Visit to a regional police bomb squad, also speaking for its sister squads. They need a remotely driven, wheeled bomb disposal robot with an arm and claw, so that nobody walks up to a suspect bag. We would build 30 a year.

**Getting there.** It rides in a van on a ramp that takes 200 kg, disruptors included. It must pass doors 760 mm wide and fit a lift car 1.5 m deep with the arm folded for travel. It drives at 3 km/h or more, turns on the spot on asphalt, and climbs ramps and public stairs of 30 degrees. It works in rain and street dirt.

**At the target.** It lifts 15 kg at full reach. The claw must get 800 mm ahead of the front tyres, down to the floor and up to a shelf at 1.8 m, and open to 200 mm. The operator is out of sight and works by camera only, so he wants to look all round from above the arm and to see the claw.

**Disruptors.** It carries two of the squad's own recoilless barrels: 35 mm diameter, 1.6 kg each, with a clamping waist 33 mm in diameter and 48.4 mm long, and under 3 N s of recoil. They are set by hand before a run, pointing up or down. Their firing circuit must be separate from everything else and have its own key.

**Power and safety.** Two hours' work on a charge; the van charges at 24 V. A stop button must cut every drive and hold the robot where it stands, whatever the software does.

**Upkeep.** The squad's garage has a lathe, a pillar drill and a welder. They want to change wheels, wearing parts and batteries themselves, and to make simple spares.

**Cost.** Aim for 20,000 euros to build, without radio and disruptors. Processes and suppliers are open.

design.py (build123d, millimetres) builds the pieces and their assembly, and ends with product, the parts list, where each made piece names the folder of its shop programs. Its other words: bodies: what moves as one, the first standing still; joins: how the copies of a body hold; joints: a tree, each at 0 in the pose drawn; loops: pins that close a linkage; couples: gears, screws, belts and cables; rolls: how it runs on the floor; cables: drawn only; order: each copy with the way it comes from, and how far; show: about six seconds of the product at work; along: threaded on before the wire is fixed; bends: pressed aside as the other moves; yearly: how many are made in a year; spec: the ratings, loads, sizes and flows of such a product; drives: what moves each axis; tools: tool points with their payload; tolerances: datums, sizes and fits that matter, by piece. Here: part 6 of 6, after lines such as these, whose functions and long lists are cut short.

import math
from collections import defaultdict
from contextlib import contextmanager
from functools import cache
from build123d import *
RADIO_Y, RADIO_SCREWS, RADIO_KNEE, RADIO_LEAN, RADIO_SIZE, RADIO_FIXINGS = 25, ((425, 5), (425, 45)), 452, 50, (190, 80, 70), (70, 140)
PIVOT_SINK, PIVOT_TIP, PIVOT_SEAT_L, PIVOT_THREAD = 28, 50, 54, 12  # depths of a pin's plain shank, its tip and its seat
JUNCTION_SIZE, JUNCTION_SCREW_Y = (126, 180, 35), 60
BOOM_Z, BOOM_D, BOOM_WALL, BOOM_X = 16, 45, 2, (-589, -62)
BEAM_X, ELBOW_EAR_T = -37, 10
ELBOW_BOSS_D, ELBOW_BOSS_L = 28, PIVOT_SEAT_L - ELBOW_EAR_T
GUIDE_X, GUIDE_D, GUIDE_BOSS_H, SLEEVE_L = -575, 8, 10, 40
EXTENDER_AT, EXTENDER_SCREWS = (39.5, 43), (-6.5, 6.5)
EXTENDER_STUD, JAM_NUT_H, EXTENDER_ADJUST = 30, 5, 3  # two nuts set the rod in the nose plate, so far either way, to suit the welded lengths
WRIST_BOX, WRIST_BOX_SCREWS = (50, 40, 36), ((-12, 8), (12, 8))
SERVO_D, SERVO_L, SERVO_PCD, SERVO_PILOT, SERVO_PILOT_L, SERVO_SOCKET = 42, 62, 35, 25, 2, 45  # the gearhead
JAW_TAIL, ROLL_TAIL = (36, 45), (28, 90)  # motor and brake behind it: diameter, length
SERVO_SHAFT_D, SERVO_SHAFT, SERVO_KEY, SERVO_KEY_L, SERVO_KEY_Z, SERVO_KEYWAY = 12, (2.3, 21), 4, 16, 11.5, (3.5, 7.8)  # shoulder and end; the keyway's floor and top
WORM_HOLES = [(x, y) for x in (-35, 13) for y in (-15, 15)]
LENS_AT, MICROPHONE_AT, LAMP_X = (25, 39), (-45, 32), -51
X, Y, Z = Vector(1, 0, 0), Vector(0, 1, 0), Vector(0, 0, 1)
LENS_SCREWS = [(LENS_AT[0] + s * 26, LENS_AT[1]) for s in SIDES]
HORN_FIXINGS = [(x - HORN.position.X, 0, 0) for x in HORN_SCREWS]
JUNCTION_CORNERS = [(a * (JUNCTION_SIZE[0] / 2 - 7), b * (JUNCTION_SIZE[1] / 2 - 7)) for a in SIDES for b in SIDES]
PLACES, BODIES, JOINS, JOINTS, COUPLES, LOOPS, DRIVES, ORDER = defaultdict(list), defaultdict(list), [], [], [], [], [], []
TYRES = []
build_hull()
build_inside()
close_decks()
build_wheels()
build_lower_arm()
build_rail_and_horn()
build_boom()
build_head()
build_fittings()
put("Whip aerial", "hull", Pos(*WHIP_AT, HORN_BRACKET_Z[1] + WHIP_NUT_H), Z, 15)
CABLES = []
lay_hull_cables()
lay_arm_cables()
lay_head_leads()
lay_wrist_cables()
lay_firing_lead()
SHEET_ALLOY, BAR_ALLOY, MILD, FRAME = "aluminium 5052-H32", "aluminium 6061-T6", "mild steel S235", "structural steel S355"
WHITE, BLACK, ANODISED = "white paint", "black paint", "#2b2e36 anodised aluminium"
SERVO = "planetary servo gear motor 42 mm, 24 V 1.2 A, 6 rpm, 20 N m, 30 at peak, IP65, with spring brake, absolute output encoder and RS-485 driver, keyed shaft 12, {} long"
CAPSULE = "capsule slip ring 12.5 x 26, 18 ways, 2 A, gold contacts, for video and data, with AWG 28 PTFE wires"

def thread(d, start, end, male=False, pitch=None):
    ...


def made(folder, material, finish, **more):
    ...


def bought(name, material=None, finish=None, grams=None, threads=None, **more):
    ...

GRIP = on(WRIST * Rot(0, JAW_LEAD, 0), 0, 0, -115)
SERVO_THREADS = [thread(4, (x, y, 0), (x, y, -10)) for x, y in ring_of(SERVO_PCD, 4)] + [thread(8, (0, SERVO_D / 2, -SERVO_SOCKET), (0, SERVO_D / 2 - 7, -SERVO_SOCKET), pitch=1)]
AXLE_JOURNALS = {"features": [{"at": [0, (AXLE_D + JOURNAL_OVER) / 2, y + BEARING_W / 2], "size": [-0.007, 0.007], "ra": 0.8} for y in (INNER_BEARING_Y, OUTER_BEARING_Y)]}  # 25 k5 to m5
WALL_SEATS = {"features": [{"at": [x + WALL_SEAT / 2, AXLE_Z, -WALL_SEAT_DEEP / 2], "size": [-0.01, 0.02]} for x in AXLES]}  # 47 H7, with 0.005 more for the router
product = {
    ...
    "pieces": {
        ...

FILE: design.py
        "Firing socket": bought("circular panel socket M22, 4 ways, keyed, IP67", "brass", "nickel", 30, [thread(22, (0, 0, a), (0, 0, b), True, 1.5) for a, b in ((0, -10), (3, 11))]),
        "Panel nut M28": bought("panel nut M28 x 1", "brass", "nickel", 9, [thread(28, (0, 0, 0), (0, 0, 4), pitch=1)]),
        "Button screw M5x12": {"bought": "ISO7380 M5x12", "finish": "zinc steel"},
        "Trunk plug": bought("circular cable plug M28, 41 ways, keyed, IP67", "aluminium", "nickel", 45, [thread(28, (0, 0, 4), (0, 0, 11), pitch=1)]),
        "Cable plug": bought("circular cable plug M16, 12 ways, keyed, IP67", "brass", "nickel", 25, [thread(16, (0, 0, 4), (0, 0, 11), pitch=1)]),
        "Horn plug": bought("circular cable plug M12, 2 ways, keyed, IP67", "brass", "nickel", 16, [thread(12, (0, 0, 4), (0, 0, 11), pitch=1)]),
        "Firing plug": bought("circular cable plug M22, 4 ways, keyed, IP67", "brass", "nickel", 48, [thread(22, (0, 0, 4), (0, 0, 11), pitch=1.5)]),
        "Nose lid": made("nose_lid", SHEET_ALLOY, WHITE),
        "Wing screw": bought("wing screw M5 x 12, DIN 316", "steel", "zinc steel", 7, [thread(5, (0, 0, 0), (0, 0, -12), True)]),
        "Horn bracket": made("horn_bracket", FRAME, BLACK),
        "Nut M8": bought("ISO4032 M8", finish=BLACK),
        "Horn": bought("horn speaker 8 ohm 15 W, 5 inch, IP66", "ABS", "#62788f plastic", 600, [thread(5, p, Vector(p) - 8 * Z) for p in HORN_FIXINGS]),
        "Guard rail": made("guard_rail", FRAME, "zinc steel"),
        "Spacer 10x20": bought("spacer sleeve 6.4 x 10 x 20, bright", "mild steel S235", "zinc steel", 7),
        "Rail plug": bought("round tube plug 20 x 2", "LDPE", "grey plastic", 2),
        "Button screw M6x30": {"bought": "ISO7380 M6x30", "finish": "zinc steel"},
        "Key 8x7x40": bought("parallel key DIN6885 A 8 x 7 x 40", "steel C45", "steel", 17),
        "Cog hub": made("cog_hub", BAR_ALLOY, WHITE),
        "Cog disc": made("cog_disc", SHEET_ALLOY, WHITE),
        "Cog rim": made("cog_rim", BAR_ALLOY, WHITE),
        "Cog tread": made("cog_tread", "rubber NR", "#3c3f44 rubber"),
        "Spacer 10x27": bought("spacer sleeve 6.4 x 10 x 27", "aluminium", "aluminium", 3.4),
        "Cog cover": made("cog_cover", SHEET_ALLOY, WHITE),
        "Countersunk screw M6x45": {"bought": "ISO10642 M6x45", "finish": "zinc steel"},
        "Lock nut M6": bought("ISO7040 M6"),
        "Hub washer": made("hub_washer", "steel C45", "#6b5545 steel"),
        "Hex bolt M10x25": {"bought": "ISO4017 M10x25", "finish": "zinc steel"},
        "Tyre": bought("wheel 15 x 6.00-6, 370 x 145 as mounted, knobby tubeless tyre on a steel rim, hub bore 25 with keyway", "rubber NR", "#38383a rubber", 2100),
        "Rim": bought("wheel 15 x 6.00-6, 370 x 145 as mounted, knobby tubeless tyre on a steel rim, hub bore 25 with keyway", "steel", WHITE, 1400),
        "Arm rail": made("arm_rail", FRAME, BLACK),

        "Top cross": made("top_cross", FRAME, BLACK),
        "Arm eye": made("arm_eye", FRAME, BLACK),
        "Arm cross": made("arm_cross", FRAME, BLACK),
        "Arm stub": made("arm_stub", FRAME, BLACK),
        "Shoulder lug": made("shoulder_lug", FRAME, BLACK),
        "Elbow lug": made("elbow_lug", FRAME, BLACK),
        "Flanged bush 20": bought("flanged composite bush 20 x 23 x 11.5, flange 30", "steel with sintered bronze and PTFE lining", "bronze", 12),
        "Rivet nut M5": bought("blind rivet nut M5, small countersunk head, for a 7 hole", "steel", "zinc steel", 1.6, [thread(5, (0, 0, 4), (0, 0, 11))]),
        "Junction box": bought("junction box IP65, 180 x 126 x 35, with terminal strip and four glands", "PC", "white plastic", 380, [thread(4, (x, y, JUNCTION_SIZE[2] - 3), (x, y, JUNCTION_SIZE[2] - 15)) for x, y in JUNCTION_CORNERS]),
        "Junction box lid": bought("junction box IP65, 180 x 126 x 35, with terminal strip and four glands", "PC", "white plastic", 110),
        "Button screw M4x12": {"bought": "ISO7380 M4x12", "finish": "zinc steel"},
        "Pivot pin": made("pivot_pin", "alloy steel 42CrMo4", "zinc steel", threads=[thread(PIVOT_THREAD, (0, 0, -PIVOT_SINK - 3), (0, 0, -PIVOT_TIP), True)]),
        "Shims 20": bought("three shim washers DIN 988 20 x 28 x 0.5", "steel", "steel", 3.5),
        "Elbow actuator": bought("linear actuator 24 V 7 A, 5 kN, 9 mm/s, stroke 160, self-locking, end switches, Hall sensor", "steel and zinc", "#8f8d68 steel", 850),
        "Elbow actuator rod": bought("linear actuator 24 V 7 A, 5 kN, 9 mm/s, stroke 160, self-locking, end switches, Hall sensor", "stainless steel", "chrome", 420),
        "Elbow actuator motor": bought("linear actuator 24 V 7 A, 5 kN, 9 mm/s, stroke 160, self-locking, end switches, Hall sensor", "steel", "brass", 750),
        "Elbow actuator wiper": bought("linear actuator 24 V 7 A, 5 kN, 9 mm/s, stroke 160, self-locking, end switches, Hall sensor", "acetal (POM)", "black plastic", 6),
        "Shoulder screw 10x20": bought("shoulder screw 10 x 20, M8, ISO 7379, 12.9", "alloy steel 12.9", "zinc steel", 26.6, [thread(8, (0, 0, -2.8), (0, 0, -13), True)]),
        "Boom tube": made("boom_tube", FRAME, BLACK),
        "Boom cap": made("boom_cap", FRAME, BLACK),
        "Guide boss": made("guide_boss", FRAME, BLACK, threads=[thread(10, (0, 0, 0), (0, 0, GUIDE_BOSS_H))]),
        "Grease boss": made("grease_boss", FRAME, BLACK),
        "Saddle": made("saddle", FRAME, BLACK),
        "Cheek": made("cheek", FRAME, BLACK),
        "Cross beam": made("cross_beam", FRAME, BLACK),
        "Elbow ear": made("elbow_ear", FRAME, BLACK),
        "Elbow boss": made("elbow_boss", FRAME, BLACK, threads=[thread(PIVOT_THREAD, (0, 0, PIVOT_SINK - ELBOW_EAR_T), (0, 0, ELBOW_BOSS_L))]),
        "Pedestal side": made("pedestal_side", FRAME, BLACK),
        "Strut": made("strut", FRAME, BLACK),
        "Side arm": made("side_arm", FRAME, BLACK),
        "Side arm end": made("side_arm_end", FRAME, BLACK),
        "Cord tube": made("cord_tube", FRAME, BLACK),
        "Cord cap": made("cord_cap", FRAME, BLACK),
        "Gland M12": bought("GLAND M12"),
        "Grease nipple": bought("grease nipple M6, DIN 71412 A, straight", "steel", "zinc steel", 3.1, [thread(6, (0, 0, 0), (0, 0, -5.5), True)]),
        "Dowel 5x40": bought("ISO2338 5x40"),
        "Tube plug": bought("square tube plug 25 x 2", "LDPE", "black plastic", 4),
        "Clamp base": made("clamp_base", BAR_ALLOY, ANODISED),
        "Disruptor": bought("recoilless water jet disruptor, 35 mm barrel with a clamping waist, under 3 N s of recoil, fired by 1 A", "steel", "#3a3b3e steel", 1600),
        "Clamp cap": made("clamp_cap", BAR_ALLOY, ANODISED),
        "Wing screw M6x35": bought("wing screw M6 x 35, DIN 316", "steel", "zinc steel", 15, [thread(6, (0, 0, 0), (0, 0, -35), True)]),
        "Inner tube": made("inner_tube", FRAME, "blackened steel"),
        "Motor can": made("motor_can", FRAME, BLACK),
        "Guide bar": made("guide_bar", "steel C45", "blackened steel"),
        "Guide nut": made("guide_nut", "phosphor bronze", "bronze"),
        "Fender washer M8": bought("fender washer 8.4 x 24 x 2", "steel", "zinc steel", 6.2),
        "Set screw M5x16": {"bought": "ISO4026 M5x16", "finish": "zinc steel"},
        "Tube wiper": bought("wiper ring 38 x 48 x 4, steel-cased", "rubber NBR", "black rubber", 5),
        "Motor plate": made("motor_plate", BAR_ALLOY, ANODISED),
        "Roll housing": made("roll_housing", BAR_ALLOY, ANODISED),
        "Nose plate": made("nose_plate", FRAME, BLACK),
        "Roll motor": bought(SERVO.format(SERVO_L + ROLL_TAIL[1]), "steel", "black paint", 720, SERVO_THREADS),
        "Roll motor shaft": bought(SERVO.format(SERVO_L + ROLL_TAIL[1]), "steel", "steel", 34, [thread(4, (0, 0, SERVO_SHAFT[1]), (0, 0, SERVO_SHAFT[1] - 10))]),
        "Key 4x4x16": bought("parallel key DIN6885 A 4 x 4 x 16", "steel C45", "steel", 1.9),
        "Motor plug": bought("circular cable plug M8, 4 ways, keyed, IP67", "brass", "black plastic", 8, [thread(8, (0, 0, 0), (0, 0, -6), True, 1)]),
        "Angled plug": bought("angled circular cable plug M8, 4 ways, keyed, IP67", "brass", "black plastic", 10, [thread(8, (0, 0, 0), (0, 0, -6), True, 1)]),
        "Roll spindle": made("roll_spindle", "steel C45", "zinc steel"),
        "Bearing spacer": made("bearing_spacer", MILD, "zinc steel"),
        "Circlip 42": bought("bore circlip DIN 472 42 x 1.75", "spring steel", "blackened steel", 5.4, flexible=True),
        "Cap screw M5x16": {"bought": "ISO4762 M5x16", "finish": "zinc steel"},
        "Slip ring stator": bought("through-bore slip ring 20 x 50 on a steel sleeve, 4 ways, 5 A, IP65", "aluminium", ANODISED, 60),
        "Slip ring rotor": bought("through-bore slip ring 20 x 50 on a steel sleeve, 4 ways, 5 A, IP65", "steel", "steel", 60),
        "Button screw M3x6": {"bought": "ISO7380 M3x6", "finish": "zinc steel"},
        "Front sleeve": made("front_sleeve", "phosphor bronze", "bronze"),
        "Rear sleeve": made("rear_sleeve", "phosphor bronze", "bronze"),
        "Spring pin 3x12": bought("slotted spring pin ISO 8752 3 x 12", "spring steel", "blackened steel", 0.4),
        "Key 6x6x14": bought("parallel key DIN6885 B 6 x 6 x 14", "steel C45", "steel", 4),
        "Wrist block": made("wrist_block", BAR_ALLOY, ANODISED),
        "Dowel 5x20": bought("ISO2338 5x20"),
        "End washer": made("end_washer", "steel C45", "zinc steel"),
        "Countersunk screw M8x20": {"bought": "ISO10642 M8x20", "finish": "zinc steel"},
        "Wrist plate left": made("wrist_plate_left", BAR_ALLOY, ANODISED),
        "Wrist plate right": made("wrist_plate_right", BAR_ALLOY, ANODISED),
        "Bush 20x10": bought("wrapped composite bush 20 x 23 x 10", "steel with sintered bronze and PTFE lining", "bronze", 8),
        "Bearing 6810 outer ring": bought("thin section bearing 50 x 65 x 7, radial, 6.1 kN, sealed", "bearing steel", "steel", 26),
        "Bearing 6810 inner ring": bought("thin section bearing 50 x 65 x 7, radial, 6.1 kN, sealed", "bearing steel", "steel", 26),
        "Jaw motor": bought(SERVO.format(SERVO_L + JAW_TAIL[1]), "steel", "black paint", 680, SERVO_THREADS),
        "Jaw motor shaft": bought(SERVO.format(SERVO_L + JAW_TAIL[1]), "steel", "steel", 34, [thread(4, (0, 0, SERVO_SHAFT[1]), (0, 0, SERVO_SHAFT[1] - 10))]),
        "Jaw hub": made("jaw_hub", BAR_ALLOY, ANODISED),
        "Button screw M6x25": {"bought": "ISO7380 M6x25", "finish": "zinc steel"},
        "Jaw arm": made("jaw_arm", BAR_ALLOY, ANODISED),
        "Finger": made("finger", BAR_ALLOY, WHITE),
        "Finger pad": made("finger_pad", "rubber NR", "#ecebe6 rubber"),
        "Dowel 4x10": bought("ISO2338 4x10"),
        "Dowel 4x40": bought("ISO2338 4x40"),
        "Jaw sleeve": bought("spacer sleeve 12.2 x 18 x 13.8", "acetal (POM)", "black plastic", 2.7),
        "Jaw spacer": made("jaw_spacer", BAR_ALLOY, ANODISED),
        "Jaw sprocket": made("jaw_sprocket", "steel C45", "blackened steel"),
        "Button screw M4x40": {"bought": "ISO7380 M4x40", "finish": "zinc steel"},
        "Pinion": bought("sprocket 06C-1, 10 teeth, hub 20 f7, bore 12, keyway 4", "steel C45", "zinc steel", 42),
        "Fender washer M4": bought("fender washer 4.3 x 20 x 1.25", "steel", "zinc steel", 3),
        "Spring pin 3x14": bought("slotted spring pin ISO 8752 3 x 14", "spring steel", "blackened steel", 0.5),
        "Rear jaw chain": bought("roller chain 06C-1, 28 pitches", "steel", "steel", 88),
        "Front jaw chain": bought("roller chain 06C-1, 28 pitches", "steel", "steel", 88),
        "Jaw pin": made("jaw_pin", "steel C45", "zinc steel"),
        "Fender washer M6": bought("fender washer 6.4 x 30 x 1.5", "steel", "zinc steel", 8),
        "Guide pin": made("guide_pin", "phosphor bronze", "bronze", threads=[thread(10, (0, 0, -2.5), (0, 0, -GUIDE_BOSS_H - 0.5), True)]),
        "Extension actuator": bought("linear actuator 24 V 2 A, 1 kN, 15 mm/s, stroke 390, self-locking, end switches, Hall sensor", "aluminium", BLACK, 900, [thread(6, (BEAM_X + x, 0, BOOM_Z - EXTENDER_AT[1]), (BEAM_X + x, 0, BOOM_Z - EXTENDER_AT[1] + 13)) for x in EXTENDER_SCREWS]),
        "Extension actuator rod": bought("linear actuator 24 V 2 A, 1 kN, 15 mm/s, stroke 390, self-locking, end switches, Hall sensor", "stainless steel", "chrome", 350, [thread(10, (0, 0, 0), (0, 0, -EXTENDER_STUD), True)]),
        "Extension actuator motor": bought("linear actuator 24 V 2 A, 1 kN, 15 mm/s, stroke 390, self-locking, end switches, Hall sensor", "steel", "brass", 750),
        "Extension actuator cap": bought("linear actuator 24 V 2 A, 1 kN, 15 mm/s, stroke 390, self-locking, end switches, Hall sensor", "acetal (POM)", "white plastic", 5),
        "Thin nut M10": bought("ISO4035 M10"),
        "Cap screw M6x40": {"bought": "ISO4762 M6x40", "finish": "zinc steel"},
        "Lock nut M10": bought("ISO7040 M10"),
        "Claw camera": bought("colour camera 12 V 2 W, 110 degree lens in a swivel ball, IP66, with foot", "aluminium", "#cdbb9b paint", 140, [thread(5, (0, 0, 0), (-9, 0, 0))]),
        "Side camera": bought("colour camera 12 V 2 W, 110 degree lens in a swivel ball, IP66, with foot", "aluminium", "#cdbb9b paint", 140, [thread(5, (0, 0, 0), (-9, 0, 0))]),
        "Wrist box": bought("terminal box IP67, 50 x 40 x 36, with a gland and four M8 sockets", "PA6-GF30", "black plastic", 70, [thread(4, (0, y, z), (8, y, z)) for y, z in WRIST_BOX_SCREWS]),
        "Pedestal top": made("pedestal_top", BAR_ALLOY, ANODISED),
        "Pan motor": bought("worm gear motor 24 V 3.5 rpm, 5 N m, 58 x 40, hollow shaft 15 x 10 with two flats, with a magnetic ring sensor for 360 degrees, IP65", "zinc alloy", "black paint", 375, [thread(4, (x, y, 0), (x, y, -8)) for x, y in WORM_HOLES]),
        "Pan motor shaft": bought("worm gear motor 24 V 3.5 rpm, 5 N m, 58 x 40, hollow shaft 15 x 10 with two flats, with a magnetic ring sensor for 360 degrees, IP65", "steel", "steel", 44),
        "Head motor": bought("worm gear motor 24 V 3.5 rpm, 5 N m, 58 x 40, shaft 8 mm, with potentiometer, IP65", "zinc alloy", "black paint", 390, [thread(4, (x, y, 0), (x, y, -8)) for x, y in WORM_HOLES]),
        "Head motor shaft": bought("worm gear motor 24 V 3.5 rpm, 5 N m, 58 x 40, shaft 8 mm, with potentiometer, IP65", "steel", "steel", 15),
        "Button screw M4x16": {"bought": "ISO7380 M4x16", "finish": "zinc steel"},
        "Turret": made("turret", BAR_ALLOY, ANODISED),
        "Turret arm": made("turret_arm", BAR_ALLOY, ANODISED),
        "Cap screw M4x25": {"bought": "ISO4762 M4x25", "finish": "zinc steel"},
        "Lead bush": bought("plain polymer bush 9 x 10 x 20", "acetal (POM)", "black plastic", 0.4),
        "Pan slip ring case": bought(CAPSULE, "aluminium", ANODISED, 8),
        "Pan slip ring rotor": bought(CAPSULE, "PBT-GF30", "black plastic", 2),
        "Tipped set screw": bought("set screw with nylon tip M4 x 6, socket 2", "steel, 45H", "black steel", 0.3, [thread(4, (0, 0, 1), (0, 0, 6), True)]),
        "Lead tube": bought("polyurethane tube 8 x 5.5, 98 Shore A, cut from the roll", "TPU", "black plastic", 4, flexible=True),
        "Set screw M5x5": {"bought": "ISO4026 M5x5", "finish": "zinc steel"},
        "Motor cheek": made("motor_cheek", BAR_ALLOY, "aluminium"),
        "Dowel 8x20": bought("ISO2338 8x20"),
        "Bearing cheek": made("bearing_cheek", BAR_ALLOY, "aluminium"),
        "Flanged bush 8": bought("flanged composite bush 8 x 10 x 7.5, flange 15", "steel with sintered bronze and PTFE lining", "bronze", 2),
        "Camera tray": made("camera_tray", SHEET_ALLOY, WHITE),
        "Microphone": bought("panel microphone M12, IP65", "brass", "black paint", 15, [thread(12, (0, 0, 0), (0, 0, -12), True, 1)]),
        "Panel nut M12": bought("panel nut M12 x 1", "brass", "nickel", 2, [thread(12, (0, 0, 0), (0, 0, 3), pitch=1)]),
        "Zoom camera": bought("zoom camera 12 V 4 W, zoom and focus by RS-485, sealed, IP66", "aluminium", "black paint", 260, [thread(3, (y - LENS_AT[0], 0, 0), (y - LENS_AT[0], 0, -7)) for y, _ in LENS_SCREWS]),
        "Camera hood": made("camera_hood", SHEET_ALLOY, WHITE),
        "Hood gasket": made("hood_gasket", "foam", "black rubber"),
        "Small grommet": bought("rubber grommet for a 10 hole in 2 mm sheet", "rubber EPDM", "black rubber", 0.5),
        "Lamp": bought("work lamp 24 V 35 W, rectangular, with stone guard", "PA6-GF30", "black plastic", 330, [thread(8, (0, 0, 0), (0, 0, -14), True)]),
        "Lamp glass": bought("work lamp 24 V 35 W, rectangular, with stone guard", "glass", "#c9ccd2 glass", 45),
        "Reel bracket": made("reel_bracket", MILD, "zinc steel"),
        "Cable guide": made("cable_guide", MILD, "zinc steel"),
        "Reel core": made("reel_core", BAR_ALLOY, "aluminium"),
        "Reel flange": made("reel_flange", SHEET_ALLOY, WHITE),
        "Reel cable": bought("two-core cable 2.5 mm, 100 m, wound on the reel", "PVC", "#e6e4df plastic", 900),
        "Wave washer M12": bought("wave spring washer 12.4 x 18 x 0.3, three waves, 1.5 high when free, 60 N at 0.7", "spring steel", "blackened steel", 0.3, flexible=True),
        "Shoulder screw 12x60": bought("shoulder screw 12 x 60, M10, ISO 7379, 12.9", "alloy steel 12.9", "zinc steel", 75.7, [thread(10, (0, 0, -3), (0, 0, -16), True)]),
        "Reel clamp": made("reel_clamp", BAR_ALLOY, "aluminium"),
        "Button screw M6x45": {"bought": "ISO7380 M6x45", "finish": "zinc steel"},
        "Radio bracket": made("radio_bracket", FRAME, BLACK),
        "Radio": bought("video and data radio 12 V 10 W, IP65", "aluminium", WHITE, 900, [thread(5, (s, 0, 0), (s, 0, 8)) for s in RADIO_FIXINGS]),
        "Mast bracket": made("mast_bracket", FRAME, BLACK),
        "Mast aerial": bought("glass-fibre aerial 520 mm on a spring base, M10 stud", "glass fibre and steel", WHITE, 520, [thread(10, (0, 0, 0), (0, 0, -18), True)]),
        "Side arm tie": bought("cable tie 4.8 x 200, nylon, 220 N", "PA6", "black plastic", 1, flexible=True),
        "Arm tie": bought("cable tie 4.8 x 200, nylon, 220 N", "PA6", "black plastic", 1, flexible=True),
        "Beam tie": bought("cable tie 4.8 x 200, nylon, 220 N", "PA6", "black plastic", 1, flexible=True),
        "Rail tie": bought("cable tie 4.8 x 200, nylon, 220 N", "PA6", "black plastic", 1, flexible=True),
        "Spare plug": bought("circular cable coupling M8, 3 ways, keyed, IP67, with cap", "brass", "nickel", 20),
        "Whip aerial": bought("whip aerial 930 mm, M8 stud", "stainless steel", "stainless steel", 110, [thread(8, (0, 0, 0), (0, 0, -8), True)]),
    },
    "bodies": dict(BODIES),
    "joins": JOINS,
    "joints": JOINTS,
    "loops": LOOPS,
    "couples": COUPLES,
    "drives": DRIVES,
    "bends": [[f"Boot-{k}", f"Shoulder actuator-{k}"] for k in (1, 2)],  # each boot's cuff grips its actuator's tube and follows it
    "rolls": {"along": [-1, 0, 0], "wheels": TYRES},
    "tools": [{"on": "Finger-3", "at": list(GRIP), "payload_kg": 15}],
    # The claw's dowel holes are drilled and reamed through each set while its screws hold it together; the pieces are marked, and stay a set.
    "tolerances": {"together": [["Jaw sprocket", "Jaw hub"], ["Jaw arm", "Jaw hub"], ["Jaw arm", "Finger"]],
                   "Wheel axle": AXLE_JOURNALS, "Cog axle": AXLE_JOURNALS, "Bearing wall": WALL_SEATS},
    "cables": CABLES,
    "order": ORDER,
    "show": [
        {"move": {"roll": 350, "camera pan": 50, "camera tilt": -35}, "seconds": 1.2},
        {"move": {"shoulder": -34, "elbow": -3, "extension": 220, "wrist pitch": 20, "claw": 130, "camera pan": 0, "camera tilt": -5}, "seconds": 1.6},
        {"move": {"wrist pitch": 55, "claw": 45}, "seconds": 0.8},
        {"move": {"shoulder": 8, "elbow": 28, "extension": 390, "wrist roll": 180, "camera tilt": 0}, "seconds": 1.6},
        {"move": {"roll": 0, "shoulder": 0, "elbow": 0, "wrist roll": 0, "camera pan": -60}, "seconds": 1.2},
    ],
    "spec": {"grams": 150000, "volts": 24, "run_hours": 2},
}
